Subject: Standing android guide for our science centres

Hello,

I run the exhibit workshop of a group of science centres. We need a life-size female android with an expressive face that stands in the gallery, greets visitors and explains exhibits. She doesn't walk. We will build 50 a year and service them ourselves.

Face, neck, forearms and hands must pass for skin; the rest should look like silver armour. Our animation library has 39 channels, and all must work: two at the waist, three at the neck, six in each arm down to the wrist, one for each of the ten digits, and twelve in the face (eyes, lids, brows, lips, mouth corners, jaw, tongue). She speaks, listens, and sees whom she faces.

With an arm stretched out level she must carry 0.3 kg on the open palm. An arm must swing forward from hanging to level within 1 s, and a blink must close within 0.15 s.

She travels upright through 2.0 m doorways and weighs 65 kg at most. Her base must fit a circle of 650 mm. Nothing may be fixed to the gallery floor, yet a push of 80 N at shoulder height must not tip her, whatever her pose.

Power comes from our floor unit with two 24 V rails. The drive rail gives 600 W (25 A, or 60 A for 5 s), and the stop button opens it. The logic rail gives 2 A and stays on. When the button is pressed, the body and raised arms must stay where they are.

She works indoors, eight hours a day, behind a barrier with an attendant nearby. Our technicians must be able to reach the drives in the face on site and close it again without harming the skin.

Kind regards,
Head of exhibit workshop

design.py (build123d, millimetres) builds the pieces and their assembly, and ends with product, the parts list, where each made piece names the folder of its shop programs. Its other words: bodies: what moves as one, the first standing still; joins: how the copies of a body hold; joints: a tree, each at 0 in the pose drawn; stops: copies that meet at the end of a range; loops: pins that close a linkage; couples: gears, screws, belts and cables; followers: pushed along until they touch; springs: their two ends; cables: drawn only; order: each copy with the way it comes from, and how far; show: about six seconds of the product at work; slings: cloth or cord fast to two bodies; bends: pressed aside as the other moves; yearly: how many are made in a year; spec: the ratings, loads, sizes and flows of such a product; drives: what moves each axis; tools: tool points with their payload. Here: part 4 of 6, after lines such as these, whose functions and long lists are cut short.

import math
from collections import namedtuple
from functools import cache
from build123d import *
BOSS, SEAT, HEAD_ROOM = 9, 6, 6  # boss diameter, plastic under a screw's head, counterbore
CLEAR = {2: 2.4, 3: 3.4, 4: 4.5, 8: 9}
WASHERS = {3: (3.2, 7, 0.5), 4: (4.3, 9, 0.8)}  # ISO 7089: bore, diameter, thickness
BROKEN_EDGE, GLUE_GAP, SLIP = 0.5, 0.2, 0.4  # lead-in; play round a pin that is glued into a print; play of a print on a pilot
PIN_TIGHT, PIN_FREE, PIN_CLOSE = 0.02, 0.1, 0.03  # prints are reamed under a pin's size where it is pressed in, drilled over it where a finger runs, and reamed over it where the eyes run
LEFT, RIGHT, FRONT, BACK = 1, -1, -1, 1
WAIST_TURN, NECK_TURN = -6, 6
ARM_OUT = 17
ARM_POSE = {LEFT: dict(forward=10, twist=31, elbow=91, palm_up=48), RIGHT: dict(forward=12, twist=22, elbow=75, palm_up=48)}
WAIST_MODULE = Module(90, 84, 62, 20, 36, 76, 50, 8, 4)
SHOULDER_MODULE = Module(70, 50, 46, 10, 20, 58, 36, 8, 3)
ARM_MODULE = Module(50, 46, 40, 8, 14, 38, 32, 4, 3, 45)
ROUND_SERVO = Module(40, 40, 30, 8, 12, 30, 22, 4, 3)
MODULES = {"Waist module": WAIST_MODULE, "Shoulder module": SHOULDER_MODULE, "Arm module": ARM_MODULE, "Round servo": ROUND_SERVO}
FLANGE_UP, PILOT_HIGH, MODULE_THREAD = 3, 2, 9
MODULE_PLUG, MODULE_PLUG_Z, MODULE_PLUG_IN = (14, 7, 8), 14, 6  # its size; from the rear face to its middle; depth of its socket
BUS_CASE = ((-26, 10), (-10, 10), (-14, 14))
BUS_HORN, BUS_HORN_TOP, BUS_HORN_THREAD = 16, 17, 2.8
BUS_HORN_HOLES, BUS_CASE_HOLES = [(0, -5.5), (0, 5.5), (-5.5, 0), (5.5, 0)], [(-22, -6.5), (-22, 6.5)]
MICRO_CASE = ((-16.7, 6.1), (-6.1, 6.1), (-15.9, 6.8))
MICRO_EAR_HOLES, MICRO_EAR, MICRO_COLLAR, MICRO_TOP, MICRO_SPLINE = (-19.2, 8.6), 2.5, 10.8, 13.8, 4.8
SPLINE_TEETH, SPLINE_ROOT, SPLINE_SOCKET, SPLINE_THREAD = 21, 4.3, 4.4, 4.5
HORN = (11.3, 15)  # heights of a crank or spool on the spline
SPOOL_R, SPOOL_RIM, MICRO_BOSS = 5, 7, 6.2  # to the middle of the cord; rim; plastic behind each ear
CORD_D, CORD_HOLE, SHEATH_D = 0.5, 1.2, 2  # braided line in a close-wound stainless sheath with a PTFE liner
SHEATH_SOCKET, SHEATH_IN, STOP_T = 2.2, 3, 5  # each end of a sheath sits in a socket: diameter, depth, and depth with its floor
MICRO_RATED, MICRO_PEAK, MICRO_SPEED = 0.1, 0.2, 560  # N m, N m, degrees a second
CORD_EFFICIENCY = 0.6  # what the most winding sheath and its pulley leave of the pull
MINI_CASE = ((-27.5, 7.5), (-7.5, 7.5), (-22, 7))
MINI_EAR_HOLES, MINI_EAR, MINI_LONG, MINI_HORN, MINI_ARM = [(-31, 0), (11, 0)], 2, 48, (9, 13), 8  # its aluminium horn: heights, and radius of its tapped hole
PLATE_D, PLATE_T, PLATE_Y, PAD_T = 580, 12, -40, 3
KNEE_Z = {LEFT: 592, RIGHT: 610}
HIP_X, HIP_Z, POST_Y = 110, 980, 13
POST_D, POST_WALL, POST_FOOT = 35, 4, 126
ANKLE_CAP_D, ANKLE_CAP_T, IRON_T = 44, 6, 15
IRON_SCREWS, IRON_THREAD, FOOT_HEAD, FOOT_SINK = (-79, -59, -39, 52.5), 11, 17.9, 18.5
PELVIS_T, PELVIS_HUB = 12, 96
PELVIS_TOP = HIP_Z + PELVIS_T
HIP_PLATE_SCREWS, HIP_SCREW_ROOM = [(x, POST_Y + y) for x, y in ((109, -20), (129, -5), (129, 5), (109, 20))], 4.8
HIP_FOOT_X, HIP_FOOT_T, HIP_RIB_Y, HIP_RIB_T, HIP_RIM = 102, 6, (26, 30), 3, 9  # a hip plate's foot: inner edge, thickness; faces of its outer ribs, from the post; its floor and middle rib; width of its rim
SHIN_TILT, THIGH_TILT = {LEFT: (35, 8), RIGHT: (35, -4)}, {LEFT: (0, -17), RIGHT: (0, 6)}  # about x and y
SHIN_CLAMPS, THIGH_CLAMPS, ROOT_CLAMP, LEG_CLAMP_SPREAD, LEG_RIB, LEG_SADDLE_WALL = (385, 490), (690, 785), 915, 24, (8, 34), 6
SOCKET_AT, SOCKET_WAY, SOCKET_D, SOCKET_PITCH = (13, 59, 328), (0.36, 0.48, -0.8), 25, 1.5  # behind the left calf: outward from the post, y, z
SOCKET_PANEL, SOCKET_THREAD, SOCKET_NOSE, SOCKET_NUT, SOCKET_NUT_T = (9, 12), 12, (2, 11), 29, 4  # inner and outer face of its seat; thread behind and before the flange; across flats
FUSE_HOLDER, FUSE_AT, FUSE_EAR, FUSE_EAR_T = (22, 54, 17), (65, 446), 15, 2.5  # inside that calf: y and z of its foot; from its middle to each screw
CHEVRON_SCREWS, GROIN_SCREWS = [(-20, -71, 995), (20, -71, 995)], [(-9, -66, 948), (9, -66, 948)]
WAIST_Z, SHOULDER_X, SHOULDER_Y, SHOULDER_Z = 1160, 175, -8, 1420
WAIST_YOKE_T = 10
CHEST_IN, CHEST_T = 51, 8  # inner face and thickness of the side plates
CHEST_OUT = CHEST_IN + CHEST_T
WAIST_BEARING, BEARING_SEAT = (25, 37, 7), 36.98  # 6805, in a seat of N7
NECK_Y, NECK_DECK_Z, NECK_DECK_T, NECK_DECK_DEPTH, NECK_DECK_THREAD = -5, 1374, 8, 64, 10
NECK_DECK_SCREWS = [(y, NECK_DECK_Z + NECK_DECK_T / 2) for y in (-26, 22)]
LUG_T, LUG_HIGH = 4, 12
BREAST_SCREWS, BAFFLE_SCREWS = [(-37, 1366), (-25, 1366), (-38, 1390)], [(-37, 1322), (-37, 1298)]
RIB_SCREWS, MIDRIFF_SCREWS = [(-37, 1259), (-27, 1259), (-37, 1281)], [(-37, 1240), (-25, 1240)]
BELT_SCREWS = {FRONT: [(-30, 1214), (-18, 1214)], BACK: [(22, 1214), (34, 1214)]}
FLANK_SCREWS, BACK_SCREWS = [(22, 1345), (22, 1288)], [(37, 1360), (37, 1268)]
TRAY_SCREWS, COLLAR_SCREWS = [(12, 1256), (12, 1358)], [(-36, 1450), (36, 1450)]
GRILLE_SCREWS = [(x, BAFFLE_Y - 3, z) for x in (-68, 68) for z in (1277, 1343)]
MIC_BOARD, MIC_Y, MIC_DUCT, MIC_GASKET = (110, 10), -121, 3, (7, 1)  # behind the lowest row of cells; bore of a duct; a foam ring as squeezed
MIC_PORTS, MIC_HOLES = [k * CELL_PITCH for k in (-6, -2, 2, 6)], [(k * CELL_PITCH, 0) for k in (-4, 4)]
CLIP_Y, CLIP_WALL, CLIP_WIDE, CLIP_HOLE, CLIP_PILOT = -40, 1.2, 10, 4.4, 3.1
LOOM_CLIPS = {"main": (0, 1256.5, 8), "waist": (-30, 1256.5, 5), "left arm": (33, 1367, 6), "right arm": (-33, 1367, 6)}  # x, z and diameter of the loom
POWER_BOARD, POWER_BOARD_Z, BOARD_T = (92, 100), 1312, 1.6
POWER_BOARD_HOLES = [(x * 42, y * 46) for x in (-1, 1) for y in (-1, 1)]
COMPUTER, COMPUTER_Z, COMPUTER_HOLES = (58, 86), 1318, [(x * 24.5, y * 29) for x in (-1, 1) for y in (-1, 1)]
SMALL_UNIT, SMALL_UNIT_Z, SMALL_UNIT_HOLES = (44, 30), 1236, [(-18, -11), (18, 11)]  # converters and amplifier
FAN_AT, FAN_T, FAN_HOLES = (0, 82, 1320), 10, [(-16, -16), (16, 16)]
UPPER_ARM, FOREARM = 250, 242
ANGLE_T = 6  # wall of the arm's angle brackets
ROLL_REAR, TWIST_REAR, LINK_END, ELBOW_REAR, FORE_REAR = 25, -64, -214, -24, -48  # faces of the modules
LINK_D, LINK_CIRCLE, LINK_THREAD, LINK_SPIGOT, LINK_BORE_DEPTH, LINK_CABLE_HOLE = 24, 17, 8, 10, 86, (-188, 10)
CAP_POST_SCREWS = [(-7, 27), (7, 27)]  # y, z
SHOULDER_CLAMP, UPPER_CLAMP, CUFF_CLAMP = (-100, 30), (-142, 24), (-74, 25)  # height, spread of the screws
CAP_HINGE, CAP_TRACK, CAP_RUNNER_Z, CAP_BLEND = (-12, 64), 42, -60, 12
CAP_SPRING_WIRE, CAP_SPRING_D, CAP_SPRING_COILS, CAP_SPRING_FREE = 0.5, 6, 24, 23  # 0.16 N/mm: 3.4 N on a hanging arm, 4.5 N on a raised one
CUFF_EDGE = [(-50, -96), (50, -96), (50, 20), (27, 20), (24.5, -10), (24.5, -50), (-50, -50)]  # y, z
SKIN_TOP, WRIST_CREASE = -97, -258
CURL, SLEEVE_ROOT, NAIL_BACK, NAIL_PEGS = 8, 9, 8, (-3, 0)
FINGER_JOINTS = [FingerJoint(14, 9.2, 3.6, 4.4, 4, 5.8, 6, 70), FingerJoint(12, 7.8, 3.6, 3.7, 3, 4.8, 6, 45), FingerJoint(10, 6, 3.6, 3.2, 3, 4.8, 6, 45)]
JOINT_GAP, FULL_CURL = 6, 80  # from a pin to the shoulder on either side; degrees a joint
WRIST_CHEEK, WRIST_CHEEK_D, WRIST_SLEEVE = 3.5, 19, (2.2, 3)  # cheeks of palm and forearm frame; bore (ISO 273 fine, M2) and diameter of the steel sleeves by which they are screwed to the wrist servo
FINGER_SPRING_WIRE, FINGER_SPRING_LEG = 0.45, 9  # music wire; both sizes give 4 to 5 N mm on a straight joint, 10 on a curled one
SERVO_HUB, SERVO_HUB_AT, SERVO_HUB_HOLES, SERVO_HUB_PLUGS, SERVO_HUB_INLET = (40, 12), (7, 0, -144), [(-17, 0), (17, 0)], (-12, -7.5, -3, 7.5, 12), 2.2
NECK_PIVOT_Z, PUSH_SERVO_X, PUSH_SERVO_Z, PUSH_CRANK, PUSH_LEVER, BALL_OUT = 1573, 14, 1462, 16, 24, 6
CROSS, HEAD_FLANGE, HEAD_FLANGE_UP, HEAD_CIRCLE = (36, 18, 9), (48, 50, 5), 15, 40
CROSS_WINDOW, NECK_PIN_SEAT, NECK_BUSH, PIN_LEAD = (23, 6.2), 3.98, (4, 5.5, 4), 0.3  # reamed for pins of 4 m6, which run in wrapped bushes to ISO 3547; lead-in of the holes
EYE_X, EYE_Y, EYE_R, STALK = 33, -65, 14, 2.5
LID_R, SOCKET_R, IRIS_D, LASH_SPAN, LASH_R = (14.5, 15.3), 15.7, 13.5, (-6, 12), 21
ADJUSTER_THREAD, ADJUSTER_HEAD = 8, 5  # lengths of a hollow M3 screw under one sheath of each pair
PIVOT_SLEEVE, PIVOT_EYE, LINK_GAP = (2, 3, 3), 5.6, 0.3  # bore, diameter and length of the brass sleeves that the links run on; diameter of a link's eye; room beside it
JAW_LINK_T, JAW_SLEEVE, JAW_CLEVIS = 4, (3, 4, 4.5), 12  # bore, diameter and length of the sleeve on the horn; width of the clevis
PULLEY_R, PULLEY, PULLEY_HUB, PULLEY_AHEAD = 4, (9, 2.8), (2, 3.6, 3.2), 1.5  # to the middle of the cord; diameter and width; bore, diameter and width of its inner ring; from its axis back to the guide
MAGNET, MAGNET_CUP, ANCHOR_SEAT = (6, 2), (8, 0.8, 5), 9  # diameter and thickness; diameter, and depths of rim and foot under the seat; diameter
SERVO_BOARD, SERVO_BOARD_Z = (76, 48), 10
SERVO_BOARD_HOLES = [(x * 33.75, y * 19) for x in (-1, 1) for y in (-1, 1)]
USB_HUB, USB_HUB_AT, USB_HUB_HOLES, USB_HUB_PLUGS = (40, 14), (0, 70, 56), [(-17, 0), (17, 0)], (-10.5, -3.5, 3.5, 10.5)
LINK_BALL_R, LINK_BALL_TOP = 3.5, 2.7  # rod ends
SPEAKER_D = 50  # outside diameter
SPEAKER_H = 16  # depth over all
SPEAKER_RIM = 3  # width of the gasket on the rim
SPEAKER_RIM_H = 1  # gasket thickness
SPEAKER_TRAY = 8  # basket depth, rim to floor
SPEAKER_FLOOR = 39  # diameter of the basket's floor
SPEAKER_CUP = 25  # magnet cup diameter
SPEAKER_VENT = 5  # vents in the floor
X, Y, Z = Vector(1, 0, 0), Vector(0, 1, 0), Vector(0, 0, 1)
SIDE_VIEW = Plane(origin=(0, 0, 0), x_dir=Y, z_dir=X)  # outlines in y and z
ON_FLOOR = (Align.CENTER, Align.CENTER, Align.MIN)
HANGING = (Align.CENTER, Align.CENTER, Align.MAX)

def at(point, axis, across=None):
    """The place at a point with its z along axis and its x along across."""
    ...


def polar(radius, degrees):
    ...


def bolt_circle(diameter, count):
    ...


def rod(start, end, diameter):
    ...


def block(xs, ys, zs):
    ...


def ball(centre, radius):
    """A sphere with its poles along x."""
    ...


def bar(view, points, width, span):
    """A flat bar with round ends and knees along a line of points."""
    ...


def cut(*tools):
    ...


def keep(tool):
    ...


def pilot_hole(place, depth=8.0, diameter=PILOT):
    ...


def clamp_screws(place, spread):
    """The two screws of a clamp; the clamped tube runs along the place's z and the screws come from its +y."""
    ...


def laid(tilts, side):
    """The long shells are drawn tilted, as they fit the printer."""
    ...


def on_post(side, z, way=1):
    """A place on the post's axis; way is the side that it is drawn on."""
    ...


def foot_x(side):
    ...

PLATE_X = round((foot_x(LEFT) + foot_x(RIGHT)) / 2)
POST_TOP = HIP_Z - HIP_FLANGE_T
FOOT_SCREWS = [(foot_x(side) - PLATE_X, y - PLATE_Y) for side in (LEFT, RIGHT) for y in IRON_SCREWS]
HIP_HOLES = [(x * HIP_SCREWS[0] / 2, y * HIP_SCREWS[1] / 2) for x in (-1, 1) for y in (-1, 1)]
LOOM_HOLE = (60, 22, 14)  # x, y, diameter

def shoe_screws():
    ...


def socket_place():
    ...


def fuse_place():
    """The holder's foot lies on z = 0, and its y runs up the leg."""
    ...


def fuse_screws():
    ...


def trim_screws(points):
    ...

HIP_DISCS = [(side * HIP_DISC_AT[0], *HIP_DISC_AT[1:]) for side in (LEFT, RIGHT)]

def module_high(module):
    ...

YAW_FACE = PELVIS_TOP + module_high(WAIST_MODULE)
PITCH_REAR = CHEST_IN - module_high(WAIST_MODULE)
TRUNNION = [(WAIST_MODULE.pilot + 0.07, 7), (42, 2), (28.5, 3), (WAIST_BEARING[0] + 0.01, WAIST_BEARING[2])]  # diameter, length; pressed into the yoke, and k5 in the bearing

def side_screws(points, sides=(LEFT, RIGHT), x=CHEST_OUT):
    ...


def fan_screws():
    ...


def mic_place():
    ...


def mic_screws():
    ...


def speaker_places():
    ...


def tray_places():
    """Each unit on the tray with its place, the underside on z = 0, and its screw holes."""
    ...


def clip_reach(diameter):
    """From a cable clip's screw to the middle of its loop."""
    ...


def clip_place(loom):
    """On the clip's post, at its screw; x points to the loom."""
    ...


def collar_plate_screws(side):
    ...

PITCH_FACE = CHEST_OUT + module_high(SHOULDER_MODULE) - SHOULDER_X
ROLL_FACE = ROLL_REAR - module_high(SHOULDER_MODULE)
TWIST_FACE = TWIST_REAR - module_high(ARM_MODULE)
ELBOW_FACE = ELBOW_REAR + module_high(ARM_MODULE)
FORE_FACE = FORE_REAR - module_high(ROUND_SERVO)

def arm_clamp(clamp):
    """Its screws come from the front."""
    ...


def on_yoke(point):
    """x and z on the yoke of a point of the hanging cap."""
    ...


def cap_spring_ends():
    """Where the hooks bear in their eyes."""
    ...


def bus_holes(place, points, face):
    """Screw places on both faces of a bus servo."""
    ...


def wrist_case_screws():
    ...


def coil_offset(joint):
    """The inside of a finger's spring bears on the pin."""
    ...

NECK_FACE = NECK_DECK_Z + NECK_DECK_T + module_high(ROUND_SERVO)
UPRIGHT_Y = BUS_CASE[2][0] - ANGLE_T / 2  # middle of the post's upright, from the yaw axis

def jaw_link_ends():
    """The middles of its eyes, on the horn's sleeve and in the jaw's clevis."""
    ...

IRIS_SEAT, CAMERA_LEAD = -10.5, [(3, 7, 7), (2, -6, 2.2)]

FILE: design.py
def make_jaw_link():
    """Its upper eye is at the origin."""
    length = math.dist(*jaw_link_ends())
    with BuildPart() as link:
        with BuildSketch():
            with Locations((length / 2, 0)):
                SlotCenterToCenter(length, 7)
            Circle((JAW_SLEEVE[1] + PIN_CLOSE) / 2, mode=Mode.SUBTRACT)
            with Locations((length, 0)):
                Circle((3 + PIN_CLOSE) / 2, mode=Mode.SUBTRACT)
        extrude(amount=JAW_LINK_T / 2, both=True)
    return link.part


def make_teeth():
    """One arch, used above and below: its gum lies on z = 0."""
    with BuildPart() as arch:
        with BuildSketch():
            with Locations((0, 19)):
                Circle(19)
                Circle(14.5, mode=Mode.SUBTRACT)
            Rectangle(40, 30, mode=Mode.INTERSECT)
        extrude(amount=6.6)
        with Locations((0, 19, 5)):
            with PolarLocations(18.6, 9, start_angle=-90 - 72, angular_range=162):
                Box(2, 0.8, 6, mode=Mode.SUBTRACT)
    return arch.part


# ---- Bought parts ----


def threaded(head, diameter, length, key=0.0):
    """A screw from its head's half outline (radius, z), with a hexagon socket."""
    tip, top = 0.12 * diameter, head[-1][1]
    with BuildPart() as screw:
        with BuildSketch(Plane.XZ):
            Polygon((0, -length), (diameter / 2 - tip, -length), (diameter / 2, tip - length), (diameter / 2, head[0][1] if head[0][1] < 0 else 0), *head[head[0][1] < 0 :], (0, top), align=None)
        revolve()
        with BuildSketch(Plane.XY.offset(top)):
            RegularPolygon(key / 2, 6, major_radius=False)
        extrude(amount=-0.45 * diameter, mode=Mode.SUBTRACT)
    return screw.part


def make_cap_screw(diameter, length):
    head, key = {2: (3.8, 1.5), 3: (5.5, 2.5), 4: (7, 3), 8: (13, 6)}[diameter]
    return threaded([(head / 2, 0), (head / 2, 0.9 * diameter), (0.45 * head, diameter)], diameter, length, key)


def make_countersunk_screw(diameter, length):
    return threaded([(diameter / 2, -4.96), (FOOT_HEAD / 2, 0)], diameter, length, 5)


def make_tapping_screw(diameter, length):
    head, high = 0.95 * diameter, 0.83 * diameter
    with BuildPart() as screw:
        with BuildSketch(Plane.XZ):
            Polygon((0, -length), (0.1 * diameter, -length), (diameter / 2, 0.8 * diameter - length), (diameter / 2, 0), (head, 0), (head, 0.58 * high), (0.66 * head, high), (0, high), align=None)
        revolve()
        with BuildSketch(Plane.XY.offset(high)):
            for turn in (0, 90):
                Rectangle(diameter, diameter / 4, rotation=turn)
        extrude(amount=-high / 2, mode=Mode.SUBTRACT)
    return screw.part


def make_pin(diameter, length):
    with BuildPart() as pin:
        Cylinder(diameter / 2, length, align=ON_FLOOR)
        chamfer(pin.edges().filter_by(GeomType.CIRCLE), diameter / 10)
    return pin.part


def tube(outer, inner, low, high):
    with BuildPart() as ring:
        with BuildSketch(Plane.XY.offset(low)):
            Circle(outer / 2)
            Circle(inner / 2, mode=Mode.SUBTRACT)
        extrude(amount=high - low)
    return ring.part


def make_washer(thread):
    bore, diameter, thick = WASHERS[thread]
    return tube(diameter, bore, 0, thick)


def make_waist_bearing_inner():
    return tube(28.8, WAIST_BEARING[0], 0, WAIST_BEARING[2])


def make_waist_bearing_outer():
    return tube(WAIST_BEARING[1], 29, 0, WAIST_BEARING[2])


def make_cable_bush(diameter):
    """Lines a bore where a cable passes; its flange stands on z = 0. The ribs that grip in the bore are left off"""
    with BuildPart() as bush:
        add([tube(diameter, diameter - 2, PILOT_HIGH + 0.5 - ANGLE_T, 0), tube(diameter + 3, diameter - 2, 0, 1)])
        chamfer(bush.edges().group_by(Axis.Z)[-1].sort_by(SortBy.RADIUS)[0], BROKEN_EDGE)
    return bush.part


def make_cable_clip(diameter):
    """A P-clip, drawn shut on its loom; its screw is on z."""
    centre, half = Vector(clip_reach(diameter), 0, diameter / 2 + CLIP_WALL), Y * CLIP_WIDE / 2
    with BuildPart() as clip:
        add([block((-5, centre.X), (-half.Y, half.Y), (0, 2 * CLIP_WALL)), rod(centre - half, centre + half, diameter + 2 * CLIP_WALL - 0.1)])
        cut(rod(centre - half, centre + half, diameter), rod((0, 0, 0), (0, 0, 9), CLIP_HOLE))
    return clip.part


def make_cap_spring():
    """Drawn stretched along z, from the inside of one hook to that of the other."""
    start, end = cap_spring_ends()
    length, r, steps = (end - start).length, (CAP_SPRING_D - CAP_SPRING_WIRE) / 2, 8 * CAP_SPRING_COILS
    hook = [Vector(u, 0, r + v) for u, v in (polar(r, turn) for turn in range(-180, 31, 30))]
    coil = [Vector(*polar(r, 45 * k), 2 * r + (length - 4 * r) * (k - 1) / (steps - 2)) for k in range(1, steps)]
    wire = Edge.make_spline([*hook, *coil, *(Vector(point.X, 0, length - point.Z) for point in reversed(hook))])
    with BuildPart() as spring:
        with BuildSketch(Plane(origin=wire @ 0, z_dir=wire % 0)):
            Circle(CAP_SPRING_WIRE / 2)
        sweep(path=wire, is_frenet=False)
    return spring.part


def make_finger_spring(joint):
    """Drawn as it sits in a joint of the open hand: the coil lies about z, and the leg in the outer link points to -y."""
    pitch = FINGER_SPRING_WIRE + 0.02
    high = pitch * (joint.coils + CURL / 360)
    with BuildPart() as spring:
        with BuildLine() as wire:
            coil = Helix(pitch, high, (joint.coil - FINGER_SPRING_WIRE) / 2, center=(0, 0, -high / 2))
            leg = Line(coil @ 0 - Y * FINGER_SPRING_LEG, coil @ 0)
            Line(coil @ 1, coil @ 1 + Vector(polar(FINGER_SPRING_LEG, 90 + CURL)))
        with BuildSketch(Plane(origin=leg @ 0, z_dir=leg % 0)):
            Circle(FINGER_SPRING_WIRE / 2)
        sweep(path=wire.wire())
    return spring.part


def make_pivot_sleeve():
    return tube(PIVOT_SLEEVE[1], PIVOT_SLEEVE[0], 0, PIVOT_SLEEVE[2])


def make_wrist_sleeve():
    return tube(WRIST_SLEEVE[1], WRIST_SLEEVE[0], 0, WRIST_CHEEK)


def make_neck_bush():
    return tube(NECK_BUSH[1], NECK_BUSH[0] + 0.04, 0, NECK_BUSH[2])


def make_cord_adjuster():
    """A hollow screw with a socket for the sheath in its head."""
    with BuildPart() as adjuster:
        with BuildSketch():
            RegularPolygon(2, 6, major_radius=False)
        extrude(amount=ADJUSTER_HEAD)
        Cylinder(1.5, ADJUSTER_THREAD, align=HANGING)
        with Locations((0, 0, ADJUSTER_HEAD)):
            CounterBoreHole(CORD_D, SHEATH_SOCKET / 2, SHEATH_IN)
    return adjuster.part


def module_socket(module):
    """On the floor of the socket that is sunk into the case; z points out."""
    return Rot(0, 0, module.socket) * at((module.d / 2 - MODULE_PLUG_IN, 0, MODULE_PLUG_Z), X, Y)


def make_module_plug():
    """Two power and two bus contacts in one housing, which its two bevelled corners key."""
    with BuildPart() as plug:
        Box(*MODULE_PLUG, align=ON_FLOOR)
        chamfer(plug.edges().filter_by(Axis.Z).group_by(Axis.X)[0], 1.5)
    return plug.part


def make_module_case(module):
    socket = module_socket(module) * make_module_plug()
    with BuildPart() as case:
        Cylinder(module.d / 2, module.length, align=ON_FLOOR)
        chamfer(case.edges().filter_by(GeomType.CIRCLE), 0.8)
        Cylinder(module.pilot / 2 - 0.01, PILOT_HIGH, align=HANGING)
        chamfer(case.edges().sort_by(Axis.Z)[0], BROKEN_EDGE)
        cut(tube(module.d + 1, module.d - 1, 0.45 * module.length, 0.45 * module.length + 1))  # seam between motor and gear
        with Locations((0, 0, module.length)):
            Hole(module.flange / 2 + 0.3, MODULE_THREAD - FLANGE_UP + 1.3)
            Hole(module.bore / 2)
        cut(*(rod((x, y, 0), (x, y, MODULE_THREAD), module.thread) for x, y in bolt_circle(module.rear_circle, module.screws)))
        cut(socket)
    return case.part


def make_module_output(module):
    face = module_high(module)
    with BuildPart() as output:
        add([tube(module.flange, module.bore, face - MODULE_THREAD - 1, face), tube(module.pilot - 0.02, module.bore, face, face + PILOT_HIGH)])
        chamfer(output.edges().group_by(Axis.Z)[-1], BROKEN_EDGE)
        cut(*(rod((x, y, face - MODULE_THREAD), (x, y, face), module.thread) for x, y in bolt_circle(module.out_circle, module.screws)))
    return output.part


def make_bus_servo_case():
    with BuildPart() as case:
        add(block(*BUS_CASE))
        fillet(case.edges().filter_by(Axis.Z), 2)
        Cylinder(3.1, 40, mode=Mode.SUBTRACT)
        cut(*(pilot_hole(place, 5, 2) for place in bus_holes(Location(), BUS_CASE_HOLES, BUS_CASE[2][1])))
        cut(block((BUS_CASE[0][0], BUS_CASE[0][0] + 2), (-4, 4), (-5, 5)))  # sockets
    return case.part


def make_bus_servo_output():
    with BuildPart() as output:
        Cylinder(3, 2 * BUS_HORN_TOP)
        add([rod((0, 0, way * (BUS_CASE[2][1] + 0.2)), (0, 0, way * BUS_HORN_TOP), BUS_HORN) for way in (-1, 1)])
        cut(*(pilot_hole(place, BUS_HORN_THREAD, 2) for place in bus_holes(Location(), BUS_HORN_HOLES, BUS_HORN_TOP)))
    return output.part


def make_micro_servo_case():
    with BuildPart() as case:
        add(block(*MICRO_CASE))
        fillet(case.edges().filter_by(Axis.Z), 0.6)
        with BuildSketch():
            with Locations((sum(MICRO_EAR_HOLES) / 2, 0)):
                RectangleRounded(32.3, 12.2, 1)
            with Locations(*[(x, 0) for x in MICRO_EAR_HOLES]):
                Circle(1, mode=Mode.SUBTRACT)
        extrude(amount=MICRO_EAR)
        add([rod((0, 0, 0), (0, 0, MICRO_COLLAR), 11.6), rod((-6.6, 0, 0), (-6.6, 0, MICRO_COLLAR), 5.6)])
        with Locations((0, 0, MICRO_COLLAR)):
            Hole(MICRO_SPLINE / 2 + 0.2, 2)
    return case.part


def make_micro_servo_output():
    with BuildPart() as output:
        with BuildSketch(Plane.XY.offset(MICRO_COLLAR - 2)):
            Polygon(*[polar((MICRO_SPLINE, SPLINE_ROOT)[k % 2] / 2, 180 * k / SPLINE_TEETH) for k in range(2 * SPLINE_TEETH)], align=None)
        extrude(amount=MICRO_TOP - MICRO_COLLAR + 2)
        with Locations((0, 0, MICRO_TOP)):
            Hole(1, SPLINE_THREAD)
    return output.part


def make_mini_servo_case():
    (far, near), (_, half), (_, top) = MINI_CASE
    with BuildPart() as case:
        add(block(*MINI_CASE))
        fillet(case.edges().filter_by(Axis.Z), 1)
        with BuildSketch():
            with Locations(((far + near) / 2, 0)):
                RectangleRounded(MINI_LONG, 2 * half, 1)
            with Locations(*MINI_EAR_HOLES):
                Circle(CLEAR[3] / 2, mode=Mode.SUBTRACT)
        extrude(amount=MINI_EAR)
        with Locations((0, 0, top)):
            Hole(3.1, 3)
    return case.part


def make_mini_servo_output():
    """Its shaft, with the horn that is splined and screwed to it; the arm lies along x."""
    with BuildPart() as output:
        add([rod((0, 0, MINI_CASE[2][1] - 3), (0, 0, MINI_HORN[0]), 6), rod((0, 0, MINI_HORN[0]), (0, 0, MINI_HORN[1]), 10), bar(Plane.XY, [(0, 0), (MINI_ARM, 0)], 7, MINI_HORN)])
        with Locations((MINI_ARM, 0, MINI_HORN[1])):
            Hole(1.5)
    return output.part


def make_cord_pulley():
    """The outer ring of a small ball bearing, with a groove for the cord."""
    (diameter, width), bore, middle = PULLEY, PULLEY_HUB[1] / 2 + 0.05, PULLEY_HUB[2] / 2
    with BuildPart() as pulley:
        with BuildSketch(Plane.XZ):
            half = [(bore, width / 2), (diameter / 2, width / 2), (diameter / 2, 0.8), (PULLEY_R - CORD_D / 2, CORD_D / 2)]
            Polygon(*((r, middle - z) for r, z in half), *((r, middle + z) for r, z in half[::-1]), align=None)
        revolve()
    return pulley.part


def make_cord_pulley_hub():
    return tube(PULLEY_HUB[1], PULLEY_HUB[0], 0, PULLEY_HUB[2])


def make_jaw_sleeve():
    return tube(JAW_SLEEVE[1], JAW_SLEEVE[0], 0, JAW_SLEEVE[2])


def make_magnet():
    with BuildPart() as magnet:
        Cylinder(MAGNET[0] / 2, MAGNET[1], align=ON_FLOOR)
    return magnet.part


def push_balls(side):
    """The two ends of a pushrod, from the neck's yaw axis."""
    return Vector(side * (PUSH_SERVO_X + PUSH_CRANK), BUS_HORN_TOP + 4 + BALL_OUT, PUSH_SERVO_Z), Vector(side * (HEAD_FLANGE[0] / 2 + BALL_OUT), UPRIGHT_Y + PUSH_LEVER, NECK_PIVOT_Z)


def make_link_ball():
    """The hollow ball of a rod end, on its collar; its seat lies on z = 0."""
    with BuildPart() as eye:
        with Locations((0, 0, BALL_OUT)):
            Sphere(LINK_BALL_R)
        Cylinder(2.2, BALL_OUT + LINK_BALL_TOP, align=ON_FLOOR)
        keep(block((-5, 5), (-5, 5), (0, BALL_OUT + LINK_BALL_TOP)))
        Cylinder(1.55, 30, mode=Mode.SUBTRACT)
    return eye.part


def make_pushrod():
    """A rod with a ring at each end; the lower one lies across y, the upper one across x."""
    length = (push_balls(LEFT)[1] - push_balls(LEFT)[0]).length
    with BuildPart() as pushrod:
        add([rod((0, 0, 4), (0, 0, length - 4), 3), rod((0, 0, 7), (0, 0, 18), 5), rod((0, 0, length - 18), (0, 0, length - 7), 5)])
        add([rod((0, -1.6, 0), (0, 1.6, 0), 10.5), rod((-1.6, 0, length), (1.6, 0, length), 10.5)])
        cut(Solid.make_sphere(LINK_BALL_R + 0.04, Plane(origin=(0, 0, 0), z_dir=Y)), ball((0, 0, length), LINK_BALL_R + 0.04))
    return pushrod.part


def make_eye_camera():
    with BuildPart() as camera:
        add(ball((0, 0, 0), EYE_R) & rod((0, IRIS_SEAT, 0), (0, -20, 0), IRIS_D))
        add(rod((0, -5.5, 0), (0, IRIS_SEAT, 0), 6))
        cut(rod((0, -13.2, 0), (0, -20, 0), 4.5))
    return camera.part


def make_speaker_basket():
    a, b, g = SPEAKER_D / 2 - SPEAKER_RIM - 0.8, SPEAKER_FLOOR / 2, -SPEAKER_RIM_H
    with BuildPart() as basket:
        with BuildSketch(Plane.XZ):  # 0.5 mm sheet, pressed to a tray with a flat rim
            with BuildLine():
                Polyline((0, -SPEAKER_TRAY), (b, -SPEAKER_TRAY), (a, g), (SPEAKER_D / 2, g), (SPEAKER_D / 2, g - 0.5), (a + 0.5, g - 0.5), (b + 0.4, -SPEAKER_TRAY - 0.5), (0, -SPEAKER_TRAY - 0.5), close=True)
            make_face()
        revolve(axis=Axis.Z)
        with PolarLocations((SPEAKER_CUP + SPEAKER_FLOOR) / 4, 6):
            Cylinder(SPEAKER_VENT / 2, 100, mode=Mode.SUBTRACT)
        with Locations((0, 0, -SPEAKER_H)):
            Cylinder(SPEAKER_CUP / 2, SPEAKER_H - SPEAKER_TRAY, align=(Align.CENTER, Align.CENTER, Align.MIN))  # the magnet in its cup
        fillet(basket.edges().group_by(Axis.Z)[0], 0.5)
    return basket.part


def make_speaker_cone():
    a, g, c = SPEAKER_D / 2 - SPEAKER_RIM, -SPEAKER_RIM_H, SPEAKER_CUP * 0.36
    roll, low = 0.07 * SPEAKER_D, -SPEAKER_TRAY + 0.6
    with BuildPart() as cone:
        with BuildSketch(Plane.XZ):  # rim, roll, cone and dome: one curve drawn twice, 0.25 mm apart
            with BuildLine():
                for up in (0, 0.25):
                    Line((a - 0.02, g + up), (a - 0.8, g + up))
                    ThreePointArc((a - 0.8, g + up), (a - 0.8 - roll / 2, g + up + 0.1 * roll), (a - 0.8 - roll, g + up))
                    Line((a - 0.8 - roll, g + up), (c, low + up))
                    ThreePointArc((c, low + up), (c / 2, low + up + 0.19 * c), (0, low + up + 0.25 * c))
                Line((a - 0.02, g), (a - 0.02, g + 0.25))
                Line((0, low + 0.25 * c), (0, low + 0.25 * c + 0.25))
            make_face()
        revolve(axis=Axis.Z)
    return cone.part


def make_speaker_gasket():
    with BuildPart() as gasket:
        Cylinder(SPEAKER_D / 2, SPEAKER_RIM_H, align=(Align.CENTER, Align.CENTER, Align.MAX))
        Cylinder(SPEAKER_D / 2 - SPEAKER_RIM, SPEAKER_RIM_H, align=(Align.CENTER, Align.CENTER, Align.MAX), mode=Mode.SUBTRACT)
    return gasket.part

def make_speaker_terminals():
    wide = (SPEAKER_FLOOR - SPEAKER_CUP) / 2 - 0.6
    with BuildPart() as terminals:
        with Locations((0, -(SPEAKER_FLOOR + SPEAKER_CUP) / 4, -SPEAKER_TRAY - 0.5)):
            Box(SPEAKER_CUP * 0.38, wide, 0.6, align=(Align.CENTER, Align.CENTER, Align.MAX))
        with Locations((-SPEAKER_CUP * 0.1, -(SPEAKER_FLOOR + SPEAKER_CUP) / 4, -SPEAKER_TRAY - 1.1), (SPEAKER_CUP * 0.1, -(SPEAKER_FLOOR + SPEAKER_CUP) / 4, -SPEAKER_TRAY - 1.1)):
            Cylinder(min(wide, SPEAKER_CUP * 0.2) * 0.4, 0.2, align=(Align.CENTER, Align.CENTER, Align.MAX))  # solder
    return terminals.part


def make_fan():
    """Frame and rotor are drawn as one"""
    with BuildPart() as fan:
        with BuildSketch():
            RectangleRounded(40, 40, 3)
            Circle(18.7, mode=Mode.SUBTRACT)
            Circle(10.5)
            with PolarLocations(14.5, 7):
                Rectangle(11, 3, rotation=25)
            with GridLocations(32, 32, 2, 2):
                Circle(1.75, mode=Mode.SUBTRACT)
        extrude(amount=FAN_T)
    return fan.part


def bare_board(size, holes, radius=3):
    with BuildPart() as board:
        with BuildSketch():
            RectangleRounded(*size, radius)
            with Locations(*holes):
                Circle(1.35, mode=Mode.SUBTRACT)
        extrude(amount=BOARD_T)
    return board.part


def make_power_board():
    return bare_board(POWER_BOARD, POWER_BOARD_HOLES)


def make_servo_board():
    return bare_board(SERVO_BOARD, SERVO_BOARD_HOLES)


def board_unit(size, holes, parts, radius=3):
    """A bought board with blocks (x span, y span, height) for its heat sink and sockets."""
    with BuildPart() as unit:
        add(bare_board(size, holes, radius))
        add([block(xs, ys, (BOARD_T, BOARD_T + high)) for xs, ys, high in parts])
    return unit.part


def make_computer():
    return board_unit(COMPUTER, COMPUTER_HOLES, [((-18, 18), (-20, 22), 14), ((-26, -11), (-43, -33), 13), ((-8, 8), (-43, -26), 15), ((11, 26), (-43, -33), 15), ((-20, 20), (36, 41), 8)])


def make_converter():
    return board_unit(SMALL_UNIT, SMALL_UNIT_HOLES, [((-11, 11), (-13, 13), 13), ((-21, -14), (-5, 10), 10), ((14, 21), (-10, 5), 10)])


def make_amplifier():
    return board_unit(SMALL_UNIT, SMALL_UNIT_HOLES, [((-7, 7), (-7, 7), 8), ((-21, -14), (-5, 10), 10), ((14, 21), (-10, 5), 10)])


def make_servo_hub():
    return board_unit(SERVO_HUB, SERVO_HUB_HOLES, [((x - 2, x + 2), (-4, 4), 6) for x in SERVO_HUB_PLUGS] + [((SERVO_HUB_INLET - 2.5, SERVO_HUB_INLET + 2.5), (-5, 5), 6)], radius=2)


def make_usb_hub():
    return board_unit(USB_HUB, USB_HUB_HOLES, [((x - 3, x + 3), (-2, 2), 4) for x in USB_HUB_PLUGS], radius=2)


def make_microphone_array():
    """Each microphone hears through a port in the board, inside a foam ring."""
    diameter, thick = MIC_GASKET
    with BuildPart() as array:
        add(board_unit(MIC_BOARD, MIC_HOLES, [((-5, 5), (-2.5, 2.5), 4)], radius=2))
        add([Pos(x, 0, 0) * tube(diameter, MIC_DUCT, -thick, 0) for x in MIC_PORTS])
    return array.part


def make_supply_socket():
    """Two power contacts side by side, and three small ones."""
    flange, nose = SOCKET_NOSE
    with BuildPart() as socket:
        add([rod((0, 0, -SOCKET_THREAD - 7), (0, 0, 0), SOCKET_D - 5), rod((0, 0, -SOCKET_THREAD), (0, 0, nose), SOCKET_D), rod((0, 0, 0), (0, 0, flange), SOCKET_D + 5)])
        with BuildSketch(Plane.XY.offset(nose)):
            Circle(SOCKET_D / 2 - 1.5)
            with PolarLocations(5, 2):
                Circle(2.5, mode=Mode.SUBTRACT)
            with Locations((-2.5, 7), (2.5, 7), (0, -7)):
                Circle(0.5, mode=Mode.SUBTRACT)
        extrude(amount=-8, mode=Mode.SUBTRACT)
    return socket.part


PLUG_LONG = 46


def make_supply_plug():
    """Coupling ring, body and cord grip, in the socket's frame."""
    (flange, nose), r = SOCKET_NOSE, SOCKET_D / 2
    with BuildPart() as plug:
        with BuildSketch(Plane.XZ):
            Polygon((r, flange + 1), (r + 2.5, flange + 1), (r + 2.5, 16), (r - 0.5, 18), (r - 0.5, 34), (r - 2.5, 36), (r - 3, PLUG_LONG), (0, PLUG_LONG), (0, nose), (r, nose), align=None)
        revolve()
    return plug.part


def make_socket_nut():
    with BuildPart() as nut:
        with BuildSketch():
            RegularPolygon(SOCKET_NUT / 2, 6, major_radius=False)
            Circle(SOCKET_D / 2, mode=Mode.SUBTRACT)
        extrude(amount=-SOCKET_NUT_T)
    return nut.part


def make_fuse_holder():
    """With its cover shut; a lead with a ring terminal comes in at each end."""
    width, length, high = FUSE_HOLDER
    with BuildPart() as holder:
        with BuildSketch():
            RectangleRounded(width, length, 3)
        extrude(amount=high)
        chamfer(holder.faces().sort_by(Axis.Z)[-1].edges(), 1.5)
        with BuildSketch():
            SlotCenterToCenter(2 * FUSE_EAR, 8)
            with PolarLocations(FUSE_EAR, 2):
                Circle(CLEAR[3] / 2, mode=Mode.SUBTRACT)
        extrude(amount=FUSE_EAR_T)
    return holder.part


# ---- Layout: where each copy sits, what moves as one, and the order in which it all goes together ----

PLACES, BODIES, JOINS, ORDER = {}, {"stand": []}, [], []
JOINTS, DRIVES, STOPS, LOOPS, COUPLES, FOLLOWERS, SLINGS, BENDS, SPRINGS, TOOLS = [], [], [], [], [], [], [], [], [], []
LINKS_BY_BODY, PLUGS = {}, {}  # PLUGS: where a lead enters the plug of the module that turns each body
NAMED = {LEFT: "left", RIGHT: "right"}
HERE = Location()


def numbers(vector):
    return [round(value, 5) for value in vector]


class Link:
    """A body, the frame that its pieces are placed in, and the list of steps by which they are put in."""

    def __init__(self, body, frame, steps):
        self.body, self.frame, self.steps = body, frame, steps
        LINKS_BY_BODY.setdefault(body, self)

    def point(self, point):
        return numbers((self.frame * Pos(Vector(point))).position)

    def way(self, way):
        return numbers(Vector(self.point(Vector(way).normalized())) - self.frame.position)

    def aside(self):
        """The same link on the bench, with steps of its own."""
        return Link(self.body, self.frame, [])

    def on(self, other):
        """The same link, built where the other one is built."""
        return Link(self.body, self.frame, other.steps)

    def seen_by(self, other):
        """The other link, with this one's frame."""
        return Link(other.body, self.frame, other.steps)

    def next(self, body, place=HERE):
        return Link(body, self.frame * place, self.steps)

    def hold(self, name, place=HERE):
        PLACES.setdefault(name, []).append(self.frame * place)
        BODIES.setdefault(self.body, []).append(f"{name}-{len(PLACES[name])}")
        return BODIES[self.body][-1]

    def put(self, copies, way=None, travel=60):
        """way is the direction that they come from, or a list of the points that they pass, from their place outward."""
        if isinstance(way, list):
            self.steps.append({"put": copies, "path": [numbers(Vector(self.point(point)) - self.frame.position) for point in way]})
        else:
            self.steps.append({"put": copies} | ({"from": self.way(way), "travel": travel} if way else {}))

    def fit(self, name, place=HERE, way=None, travel=60):
        copy = self.hold(name, place)
        self.put([copy], way, travel)
        return copy

    def mount(self, bench, title, way, travel=60):
        self.steps.append({"group": title, "steps": bench.steps})
        self.put([f"@{title}"], way, travel)

    def screws(self, name, places, seat=0.0, room=4):
        """Screws whose heads bear at that height over their places; those that come the same way go in one step. Machine screws get medium thread-locker."""
        ways = {}
        for place in places:
            ways.setdefault(tuple(numbers(z_of(place))), []).append(self.hold(name, place * Pos(0, 0, seat)))
        for way, copies in ways.items():
            self.put(copies, Vector(way), float(name.split("x")[-1]) + room)

    def washered(self, thread, length, places, seat, room=6):
        """Machine screws on washers, which spread their load on a print."""
        self.put([self.hold(f"Washer M{thread}", place * Pos(0, 0, seat)) for place in places], z_of(places[0]), room)
        self.screws(f"Screw M{thread}x{length}", places, seat + WASHERS[thread][2], room)

    def pin(self, name, place, into, then=None, how="press", room=1.1):
        """A dowel pin, put in from its place's +z; then: the way that it first comes, where there is no room in line."""
        out = z_of(place) * (float(name.split("x")[-1]) + room)
        join(how, self.fit(name, place, [out, out + then * 30] if then else z_of(place), out.length), into)

    def joint(self, name, child, point, axis, span=None, kind="hinge", **more):
        JOINTS.append({"name": name, "type": kind, "on": self.body, "moves": child.body, "at": self.point(point), "axis": self.way(axis)} | ({"range": list(span)} if span else {}) | more)

    def loop(self, other, point, axis, **more):
        LOOPS.append({"between": [self.body, other.body], "at": self.point(point), "axis": self.way(axis)} | more)


def z_of(place):
    return Plane(place).z_dir


def join(how, copy, *others):
    JOINS.extend([copy, other, how] for other in others)


def drive(joint, unit, rated, peak, speed, **more):
    DRIVES.append({"joint": joint, "by": unit, "rated": round(rated, 3), "peak": round(peak, 3), "speed": round(speed)} | more)


def micro_drive(joint, unit, sliding=False):
    """A hinge turns as the servo does; a slide is pulled by a cord from a spool."""
    force, pace = (CORD_EFFICIENCY * 1000 / SPOOL_R, math.radians(SPOOL_R)) if sliding else (1, 1)
    drive(joint, unit, MICRO_RATED * force, MICRO_PEAK * force, MICRO_SPEED * pace)


def fit_unit(name, fixed, place, moving, turned, way):
    """A bought drive: its case on one link and its output on the next."""
    unit = [fixed.hold(f"{name} case", place), moving.hold(f"{name} output", turned)]
    fixed.put(unit, way)
    return unit


def fit_module(name, fixed, place, moving, turned, way, then=None):
    """A joint module, and the plug of its drop lead; then: the way that the plug first comes, where there is no room in line."""
    unit, socket = fit_unit(name, fixed, place, moving, turned, way), place * module_socket(MODULES[name])
    out = z_of(socket) * (MODULE_PLUG_IN + 1)
    join("press", fixed.fit("Module plug", socket, [out, out + then * 70] if then else z_of(socket), MODULE_PLUG_IN + 1), unit[0])
    PLUGS[moving.body] = [(socket * Pos(0, 0, MODULE_PLUG[2] + out)).position for out in (2, 0)]
    return unit


def rear_screws(module, place, thick):
    return [place * at((x, y, -thick), -Z) for x, y in bolt_circle(module.rear_circle, module.screws)]


def output_screws(module, place, thick):
    return [place * Pos(x, y, module_high(module) + thick) for x, y in bolt_circle(module.out_circle, module.screws)]


def line_bore(link, plate, diameter, place):
    join("press", link.fit(f"Cable bush {diameter}", place, z_of(place), 6), plate)


def clamp_shells(link, names, place, gripped, screws):
    """Two half shells that their screws draw shut round a post or a drive."""
    halves = [link.fit(name, place, Y * way, 120) for name, way in zip(names, (FRONT, BACK))]
    link.screws("Tapping screw 2.9x13", screws, SEAT)
    if gripped:
        join("clamp", gripped, *halves)
    return halves


def micro_servo(link, place, moving):
    """A micro servo in its window; the moving link shares the fixed one's frame."""
    unit = fit_unit("Micro servo", link, place, moving, place, z_of(place))
    link.screws("Tapping screw 1.9x8", [place * Pos(x, 0, 0) for x in MICRO_EAR_HOLES], MICRO_EAR)
    return unit


def micro_horn(moving, unit, place, name, horn_place=None):
    """A crank, lever or spool on a micro servo's spline."""
    horn = moving.fit(name, horn_place or place, z_of(place), 12)
    join("press", horn, unit[1])
    moving.screws("Screw M2x5", [place], HORN[1])
    return horn


def lay_out_stand():
    stand = Link("stand", Pos(0, 0, PAD_T), ORDER)
    plate = stand.fit("Base plate", Pos(PLATE_X, PLATE_Y, 0))
    legs = {}
    for side, name in NAMED.items():
        bench = stand.aside()
        iron = bench.fit("Foot iron", Pos(foot_x(side) - IRON_T / 2, 0, PLATE_T) * SIDE_VIEW.location)
        cap = bench.fit("Ankle cap", Pos(foot_x(side), POST_Y, POST_FOOT - ANKLE_CAP_T), Z)
        post = bench.fit(f"Leg post {name}", on_post(side, POST_FOOT, side), Z)
        join("weld", cap, iron, post)  # MIG fillets, in a jig
        join("weld", post, bench.fit("Hip flange", Pos(side * HIP_X, POST_Y, POST_TOP), Z))
        stand.mount(bench, f"{name} leg", Z)
        legs[side] = post
    stand.screws("Countersunk screw M8x20", [at((PLATE_X + x, PLATE_Y + y, 0), -Z) for x, y in FOOT_SCREWS], (FOOT_HEAD - FOOT_SINK) / 2)
    join("glue", stand.fit("Base pad", Pos(PLATE_X, PLATE_Y, -PAD_T), -Z, 10), plate)
    pelvis_plate, (x, y, diameter) = stand.fit("Pelvis plate", Pos(0, 0, HIP_Z), Z), LOOM_HOLE
    for bore, place in ((WAIST_MODULE.pilot, at((0, 0, HIP_Z), -Z)), (diameter, at((x, y, HIP_Z), -Z)), (diameter, Pos(x, y, PELVIS_TOP))):
        line_bore(stand, pelvis_plate, bore, place)
    stand.screws("Screw M8x20", [Pos(side * HIP_X + x, POST_Y + y, PELVIS_TOP) for side in NAMED for x, y in HIP_HOLES])
    return stand, legs


def dress_legs(stand, legs):
    bench = stand.aside()
    front = bench.fit("Pelvis front")
    bench.fit("Pelvis chevron", HERE, -Y)
    bench.fit("Groin plate", HERE, -Y)
    bench.put([bench.hold("Hip disc", place) for place in trim_screws(HIP_DISCS)], -Y)
    bench.screws("Tapping screw 2.9x13", trim_screws(CHEVRON_SCREWS + GROIN_SCREWS + HIP_DISCS), SEAT)
    stand.mount(bench, "pelvis front", -Y, 120)
    back = stand.fit("Pelvis back", HERE, Y, 120)
    for side, name in NAMED.items():
        post = legs[side]
        round_post = lambda heights: [screw for z in heights for screw in clamp_screws(on_post(side, z, side), LEG_CLAMP_SPREAD)]
        stand.screws("Tapping screw 2.9x13", round_post([ROOT_CLAMP]), SEAT)
        join("clamp", post, front, back)
        clamp_shells(stand, ("Knee front", "Knee back"), on_post(side, KNEE_Z[side], side) * Pos(0, -POST_Y, 0), post, round_post([KNEE_Z[side]]))
        clamp_shells(stand, (f"Thigh front {name}", f"Thigh back {name}"), laid(THIGH_TILT, side).inverse(), post, round_post(THIGH_CLAMPS))
        shin_front, bench = stand.fit(f"Shin front {name}", laid(SHIN_TILT, side).inverse(), -Y, 120), stand.aside()
        foot = Pos(foot_x(side), 0, PLATE_T)
        clamp_shells(stand, ("Shoe vamp", "Shoe heel"), foot, None, [foot * screw for screw in shoe_screws()])  # the foot iron fills their slot
        join("clamp", post, shin_front, bench.fit(f"Shin back {name}", laid(SHIN_TILT, side).inverse()))
        if side == LEFT:
            inner, outer = (socket_place() * Pos(0, 0, face) for face in SOCKET_PANEL)
            bench.fit("Socket nut", inner, -Vector(SOCKET_WAY), 28)
            bench.fit("Supply socket", outer, Vector(SOCKET_WAY), 40)
            bench.fit("Supply plug", outer, Vector(SOCKET_WAY), 20)
            bench.fit("Inlet fuse", fuse_place(), -Y)
            bench.screws("Tapping screw 2.9x9.5", fuse_screws(), FUSE_EAR_T)
        stand.mount(bench, f"{name} calf", Y, 120)
        stand.screws("Tapping screw 2.9x13", round_post(SHIN_CLAMPS), SEAT)
        stand.fit(f"Hip plate {name}", HERE, [(0, 0, 8.5), (side * 100, 0, 8.5)])
        stand.washered(4, 16, [Pos(side * x, y, PELVIS_TOP) for x, y in HIP_PLATE_SCREWS], HIP_FOOT_T, room=150)


def lay_out_waist(stand):
    waist = stand.next("waist", Rot(0, 0, WAIST_TURN))
    chest = waist.next("chest")
    yaw, pitch = Pos(0, 0, PELVIS_TOP), at((PITCH_REAR, 0, WAIST_Z), X, -Y)
    drive("waist yaw", fit_module("Waist module", stand, yaw, waist, yaw, Z), 40, 80, 45, brake=True)
    stand.screws("Screw M4x20", rear_screws(WAIST_MODULE, yaw, PELVIS_T))
    stand.joint("waist yaw", waist, (0, 0, YAW_FACE), Z, (-30 - WAIST_TURN, 30 - WAIST_TURN))
    bench = waist.aside()  # under the press, the yoke's upright lies on the anvil
    yoke = bench.fit("Waist yoke", Pos(PITCH_REAR - WAIST_YOKE_T, 0, YAW_FACE))
    join("press", bench.fit("Waist trunnion", at((PITCH_REAR - WAIST_YOKE_T + TRUNNION[0][1], 0, WAIST_Z), -X), -X), yoke)
    waist.mount(bench, "waist yoke", Z)
    line_bore(waist, yoke, WAIST_MODULE.pilot, Pos(0, 0, YAW_FACE + WAIST_YOKE_T))
    waist.screws("Screw M4x16", output_screws(WAIST_MODULE, yaw, WAIST_YOKE_T))
    drive("waist pitch", fit_module("Waist module", waist, pitch, chest, pitch, X), 40, 80, 30, brake=True)
    waist.screws("Screw M4x16", rear_screws(WAIST_MODULE, pitch, WAIST_YOKE_T))
    waist.joint("waist pitch", chest, (CHEST_IN, 0, WAIST_Z), X, (-10, 20))
    return waist, chest, pitch


def side_plate_on_bench(chest, side):
    """A side plate of the chest with the shoulder's pitch drive on it."""
    name, bench, forward = NAMED[side], chest.aside(), ARM_POSE[side]["forward"]
    plate = bench.fit(f"Chest plate {name}", Pos(min(side * CHEST_IN, side * CHEST_OUT), 0, 0) * SIDE_VIEW.location)
    line_bore(bench, plate, SHOULDER_MODULE.pilot, at((side * CHEST_IN, SHOULDER_Y, SHOULDER_Z), -X * side))
    yoke = chest.next(f"{name} shoulder", Pos(side * SHOULDER_X, SHOULDER_Y, SHOULDER_Z) * Rot(-forward, 0, 0))
    place = at((side * CHEST_OUT, SHOULDER_Y, SHOULDER_Z), X * side, -Z)
    drive(f"{name} shoulder pitch", fit_module("Shoulder module", bench, place, yoke, pitch_drive_place(side), X * side), 15, 30, 180, brake=True)
    bench.screws("Screw M3x16", rear_screws(SHOULDER_MODULE, place, CHEST_T))
    chest.joint(f"{name} shoulder pitch", yoke, (side * (SHOULDER_X + PITCH_FACE), SHOULDER_Y, SHOULDER_Z), -X, (-60 - forward, 120 - forward))
    return bench, plate, yoke


def pitch_drive_place(side):
    return at((side * (CHEST_OUT - SHOULDER_X), 0, 0), X * side, -Z)


def lay_out_chest(waist, chest, pitch):
    bench, _, left_yoke = side_plate_on_bench(chest, LEFT)
    chest.mount(bench, "left side", X)
    chest.screws("Screw M4x16", output_screws(WAIST_MODULE, pitch, CHEST_T))

    bench, neck = chest.aside(), chest.next("neck", Pos(0, NECK_Y, 0) * Rot(0, 0, NECK_TURN))
    line_bore(bench, bench.fit("Neck deck", Pos(0, 0, NECK_DECK_Z)), ROUND_SERVO.pilot, at((0, NECK_Y, NECK_DECK_Z), -Z))
    place = at((0, 0, NECK_DECK_Z + NECK_DECK_T), Z, -Y)
    drive("neck yaw", fit_module("Round servo", bench, Pos(0, NECK_Y, 0) * place, neck, place, Z), 2, 4, 300)
    bench.screws("Screw M3x16", rear_screws(ROUND_SERVO, Pos(0, NECK_Y, 0) * place, NECK_DECK_T))
    chest.joint("neck yaw", neck, (0, NECK_Y, NECK_FACE), Z, (-50 - NECK_TURN, 50 - NECK_TURN))
    chest.mount(bench, "neck deck", -X)

    bench = chest.aside()
    bench.fit("Electronics tray")
    for name, place, holes in tray_places():
        bench.fit(name, place, z_of(place))
        bench.screws("Tapping screw 2.2x6.5", [place * Pos(x, y, 0) for x, y in holes], BOARD_T)
    for loom, (*_, diameter) in LOOM_CLIPS.items():
        bench.fit(f"Cable clip {diameter}", clip_place(loom), -Y, 10)
    bench.screws("Tapping screw 3.9x13", [clip_place(loom) for loom in LOOM_CLIPS], 2 * CLIP_WALL)
    chest.mount(bench, "electronics", -X)

    bench, plate, right_yoke = side_plate_on_bench(chest, RIGHT)
    seat = at((-CHEST_IN, 0, WAIST_Z), -X)
    rings = [waist.hold("Waist bearing inner ring", seat), chest.hold("Waist bearing outer ring", seat)]
    bench.put(rings, X)
    join("press", rings[1], plate)
    join("press", rings[0], "Waist trunnion-1")
    chest.mount(bench, "right side", -X)
    chest.screws("Screw M4x16", side_screws(NECK_DECK_SCREWS))
    chest.screws("Tapping screw 2.9x16", side_screws(TRAY_SCREWS))
    return neck, {LEFT: left_yoke, RIGHT: right_yoke}


def dress_chest(chest):
    def cover(screws):
        chest.screws("Screw M3x10", screws, LUG_T)

    def armour(name, screws):
        chest.fit(name, HERE, -Y, 140)
        for side in NAMED:
            chest.washered(3, 12, side_screws(screws, [side]), LUG_T)

    frame = chest.fit("Collar frame", HERE, Z, 200)
    chest.screws("Tapping screw 2.9x16", side_screws(COLLAR_SCREWS))
    skin = chest.fit("Neck skin", HERE, Z, 200)
    join("press", skin, frame)  # here and on forearms, hands and digits the skin is stretched over its former
    SLINGS.append([skin, "chest", "head"])
    chest.put([chest.hold("Midriff"), chest.hold("Belt front")], -Y, 140)
    cover(side_screws(MIDRIFF_SCREWS + BELT_SCREWS[FRONT]))
    chest.fit("Belt back", HERE, Y, 140)
    cover(side_screws(BELT_SCREWS[BACK]))
    armour("Rib plate", RIB_SCREWS)

    bench = chest.aside()
    baffle = bench.fit("Speaker baffle")
    for place in speaker_places():
        unit = [bench.hold(f"Speaker {part}", place) for part in ("gasket", "basket", "cone", "terminals")]
        bench.put(unit, Y)
        join("glue", unit[0], baffle)
    grille = bench.aside()
    grille.fit("Grille")
    grille.fit("Microphone array", mic_place(), Y, 20)
    grille.screws("Tapping screw 2.2x6.5", mic_screws(), BOARD_T)
    bench.mount(grille, "grille", -Y)
    bench.screws("Tapping screw 2.9x13", trim_screws(GRILLE_SCREWS), SEAT)
    chest.mount(bench, "loudspeakers", [(0, 0, 10), (0, -120, 10)])
    cover(side_screws(BAFFLE_SCREWS))
    armour("Breastplate", BREAST_SCREWS)

    bench = chest.aside()
    bench.fit("Back plate")
    bench.fit("Fan", at(FAN_AT, -Y, X), -Y)
    bench.screws("Tapping screw 2.9x16", fan_screws(), FAN_T)
    chest.mount(bench, "back", Y, 100)
    cover(side_screws(BACK_SCREWS))
    for side, name in NAMED.items():
        chest.fit(f"Flank plate {name}", HERE, X * side, 100)
        cover(side_screws(FLANK_SCREWS, [side]))
        chest.fit(f"Collar plate {name}", HERE, Z + X * side / 2)
        chest.screws("Tapping screw 2.9x13", collar_plate_screws(side), SEAT)


def lay_out_arm(yoke, side):
    name, pose, out = NAMED[side], ARM_POSE[side], X * side
    half_turn, clocked = (Rot(0, 0, 0 if side == LEFT else turn) for turn in (180, -2 * ARM_MODULE.socket))
    arm = yoke.next(f"{name} arm", Rot(0, -side * ARM_OUT, 0))
    upper = arm.next(f"{name} upper arm", Rot(0, 0, side * pose["twist"]))
    elbow = upper.next(f"{name} elbow", Pos(0, 0, -UPPER_ARM) * Rot(-pose["elbow"], 0, 0))
    fore = elbow.next(f"{name} forearm", Rot(0, 0, side * pose["palm_up"]) * half_turn)
    cap = yoke.next(f"{name} shoulder cap", Rot(0, -side * ARM_OUT, 0) * half_turn)

    bracket = yoke.fit("Shoulder yoke", at((side * PITCH_FACE, ROLL_REAR + ANGLE_T, 0), out, -Y), out)
    line_bore(yoke, bracket, SHOULDER_MODULE.pilot, at(out * (PITCH_FACE + ANGLE_T), out))
    yoke.screws("Screw M3x12", output_screws(SHOULDER_MODULE, pitch_drive_place(side), ANGLE_T))
    yoke.fit("Cap post", half_turn, out)
    yoke.screws("Screw M3x10", side_screws(CAP_POST_SCREWS, [side], PITCH_FACE + ANGLE_T), LUG_T)
    roll = at((0, ROLL_REAR, 0), -Y, -out)
    roll_unit = fit_module("Shoulder module", yoke, roll, arm, roll, -Y, then=-Y)
    drive(f"{name} shoulder roll", roll_unit, 15, 30, 180, brake=True)
    yoke.screws("Screw M3x12", rear_screws(SHOULDER_MODULE, roll, ANGLE_T))
    yoke.joint(f"{name} shoulder roll", arm, (0, ROLL_FACE, 0), -Y * side, (5 - ARM_OUT, 80 - ARM_OUT))

    bench, twist = arm.aside(), at((0, 0, TWIST_REAR), -Z, Y) * clocked
    line_bore(bench, bench.fit("Arm bracket", at((0, ROLL_FACE - ANGLE_T, TWIST_REAR), Y, Z)), ARM_MODULE.pilot, Pos(0, 0, TWIST_REAR + ANGLE_T))
    twist_unit = fit_module("Arm module", bench, twist, upper, twist, -Z)
    drive(f"{name} arm twist", twist_unit, 7, 14, 180, brake=True)
    bench.screws("Screw M3x12", rear_screws(ARM_MODULE, twist, ANGLE_T))
    arm.mount(bench, f"{name} arm twist", -Y)
    arm.screws("Screw M3x12", output_screws(SHOULDER_MODULE, roll, ANGLE_T))
    arm.joint(f"{name} arm twist", upper, (0, 0, TWIST_FACE), Z * side, (-135 - pose["twist"], 135 - pose["twist"]))

    link = upper.fit("Arm link", at((0, 0, TWIST_FACE), -Z, -X), -Z)
    line_bore(upper, link, LINK_CABLE_HOLE[1], at((0, LINK_D / 2, LINK_CABLE_HOLE[0]), Y))
    upper.screws("Screw M3x12", output_screws(ARM_MODULE, twist, ANGLE_T))
    fork = upper.fit("Elbow fork", at((side * (ELBOW_REAR - ANGLE_T), 0, LINK_END), -Z, out), -Z)
    upper.screws("Screw M3x12", [at((x, y, LINK_END - ANGLE_T), -Z) for x, y in bolt_circle(LINK_CIRCLE, 4)])
    bend = at((side * ELBOW_REAR, 0, 0), out, Y) * clocked  # its socket looks up into the upper arm, beyond the cuff's sweep
    drive(f"{name} elbow", fit_module("Arm module", upper, Pos(0, 0, -UPPER_ARM) * bend, elbow, bend, out), 7, 14, 180, brake=True)
    upper.screws("Screw M3x12", rear_screws(ARM_MODULE, Pos(0, 0, -UPPER_ARM) * bend, ANGLE_T))
    join("glue", upper.fit("Elbow disc", at((side * (ELBOW_REAR - ANGLE_T), 0, -UPPER_ARM), -out, -Z), -out, 10), fork)
    upper.joint(f"{name} elbow", elbow, (side * ELBOW_FACE, 0, -UPPER_ARM), -X, (-pose["elbow"], 110 - pose["elbow"]))

    bench, turn = elbow.aside(), at((0, 0, FORE_REAR), -Z, Y)
    lower = bench.fit("Elbow link", at((side * (ELBOW_FACE + ANGLE_T), 0, FORE_REAR), -out, Z))
    line_bore(bench, lower, ROUND_SERVO.pilot, Pos(0, 0, FORE_REAR + ANGLE_T))
    turn_unit = fit_module("Round servo", bench, turn, fore, turn, -Z)
    drive(f"{name} forearm twist", turn_unit, 2, 4, 300)
    bench.screws("Screw M3x12", rear_screws(ROUND_SERVO, turn, ANGLE_T))
    elbow.mount(bench, f"{name} forearm twist", out)
    elbow.screws("Screw M3x12", output_screws(ARM_MODULE, bend, ANGLE_T))
    join("glue", elbow.fit("Elbow cover", at(out * (ELBOW_FACE + ANGLE_T), out, Z), out, 10), lower)
    elbow.joint(f"{name} forearm twist", fore, (0, 0, FORE_FACE), Z * side, (-105 - pose["palm_up"], 105 - pose["palm_up"]))

    bench = fore.aside()
    frame = bench.fit("Forearm frame")
    press_sleeves(bench, frame, wrist_case_screws())
    fore.mount(bench, f"{name} forearm frame", -Z)
    fore.screws("Screw M3x12", output_screws(ROUND_SERVO, turn, FORE_FACE - SKIN_TOP), room=130)
    ring = elbow.fit("Cuff ring", Pos(0, 0, CUFF_EDGE[0][1]), -Z, 140)
    lay_out_hand(fore, frame, side)

    clamps = lambda clamp: clamp_screws(arm_clamp(clamp), clamp[1])
    join("glue", ring, clamp_shells(elbow, ("Cuff front", "Cuff back"), HERE, turn_unit[0], clamps(CUFF_CLAMP))[1])
    clamp_shells(upper, ("Upper arm front", "Upper arm back"), HERE, link, clamps(UPPER_CLAMP))
    shells = clamp_shells(arm, (f"Shoulder front {name}", f"Shoulder back {name}"), HERE, twist_unit[0], clamps(SHOULDER_CLAMP))
    lid = cap.fit("Shoulder cap", HERE, X + Z, 80)
    x, z = on_yoke(CAP_HINGE)
    cap.pin("Pin 3x24", at((CAP_HINGE[0], -12, CAP_HINGE[1]), Y), lid, how="glue")  # it goes in dry, and gets a drop of gel at each end
    yoke.joint(f"{name} shoulder cap", cap, (side * x, 0, z), -Y * side, (0, 40))
    start, end = cap_spring_ends()  # the spring keeps the cap on its track when the arm is over the head
    spring = yoke.fit("Cap spring", half_turn * at(start, end - start, Y), Y * side, 60)
    SPRINGS.append({"copy": spring, **{word: [link.body, yoke.point((side * point.X, 0, point.Z))] for word, link, point in (("from", yoke, start), ("to", cap, end))}})
    STOPS.append({"joint": f"{name} shoulder cap", "at": 0, "between": [lid, roll_unit[0]]})
    FOLLOWERS.append({"joint": f"{name} shoulder cap", "between": [lid, shells[0]], "toward": -1})


def press_sleeves(bench, piece, screws):
    """Each wrist screw has room in its sleeve for the scatter of both hole patterns, and clamps it on the servo's face with 800 N (0.3 N m), metal to metal; the sleeves then drive the print like dowels."""
    for screw in screws:
        join("press", bench.fit("Wrist sleeve", screw, z_of(screw), WRIST_CHEEK + 1), piece)


def pin_finger_joint(parent, link, bone, piece, joint):
    """The spring goes into the link's tongue, the link into the fork, and the pin is pressed through all three."""
    bench, fork = link.aside(), link.seen_by(parent)
    outer = bench.fit(piece)
    spring = bench.fit("Knuckle spring" if joint == FINGER_JOINTS[0] else "Finger spring", Rot(0, -CURL / 2, 0) * Pos(-coil_offset(joint), 0, 0) * Rot(0, CURL / 2, 0) * at((0, 0, 0), -Y, X), Z, 20)
    fork.mount(bench, link.body, -Z, 20)
    fork.pin(f"Pin {joint.pin}x{joint.bone}", at((0, -joint.bone / 2, 0), Y), bone)
    fork.joint(link.body, link, (0, 0, 0), Y, (-CURL, FULL_CURL - CURL))
    tips = [Pos((joint.pin + FINGER_SPRING_WIRE) / 2, -way * joint.slot / 2, way * FINGER_SPRING_LEG) for way in (1, -1)]
    SPRINGS.append({"copy": spring, "from": [fork.body, link.point((Rot(0, -CURL, 0) * tips[0]).position)], "to": [link.body, link.point(tips[1].position)]})
    STOPS.append({"joint": link.body, "at": -CURL, "between": [outer, bone]})
    return outer
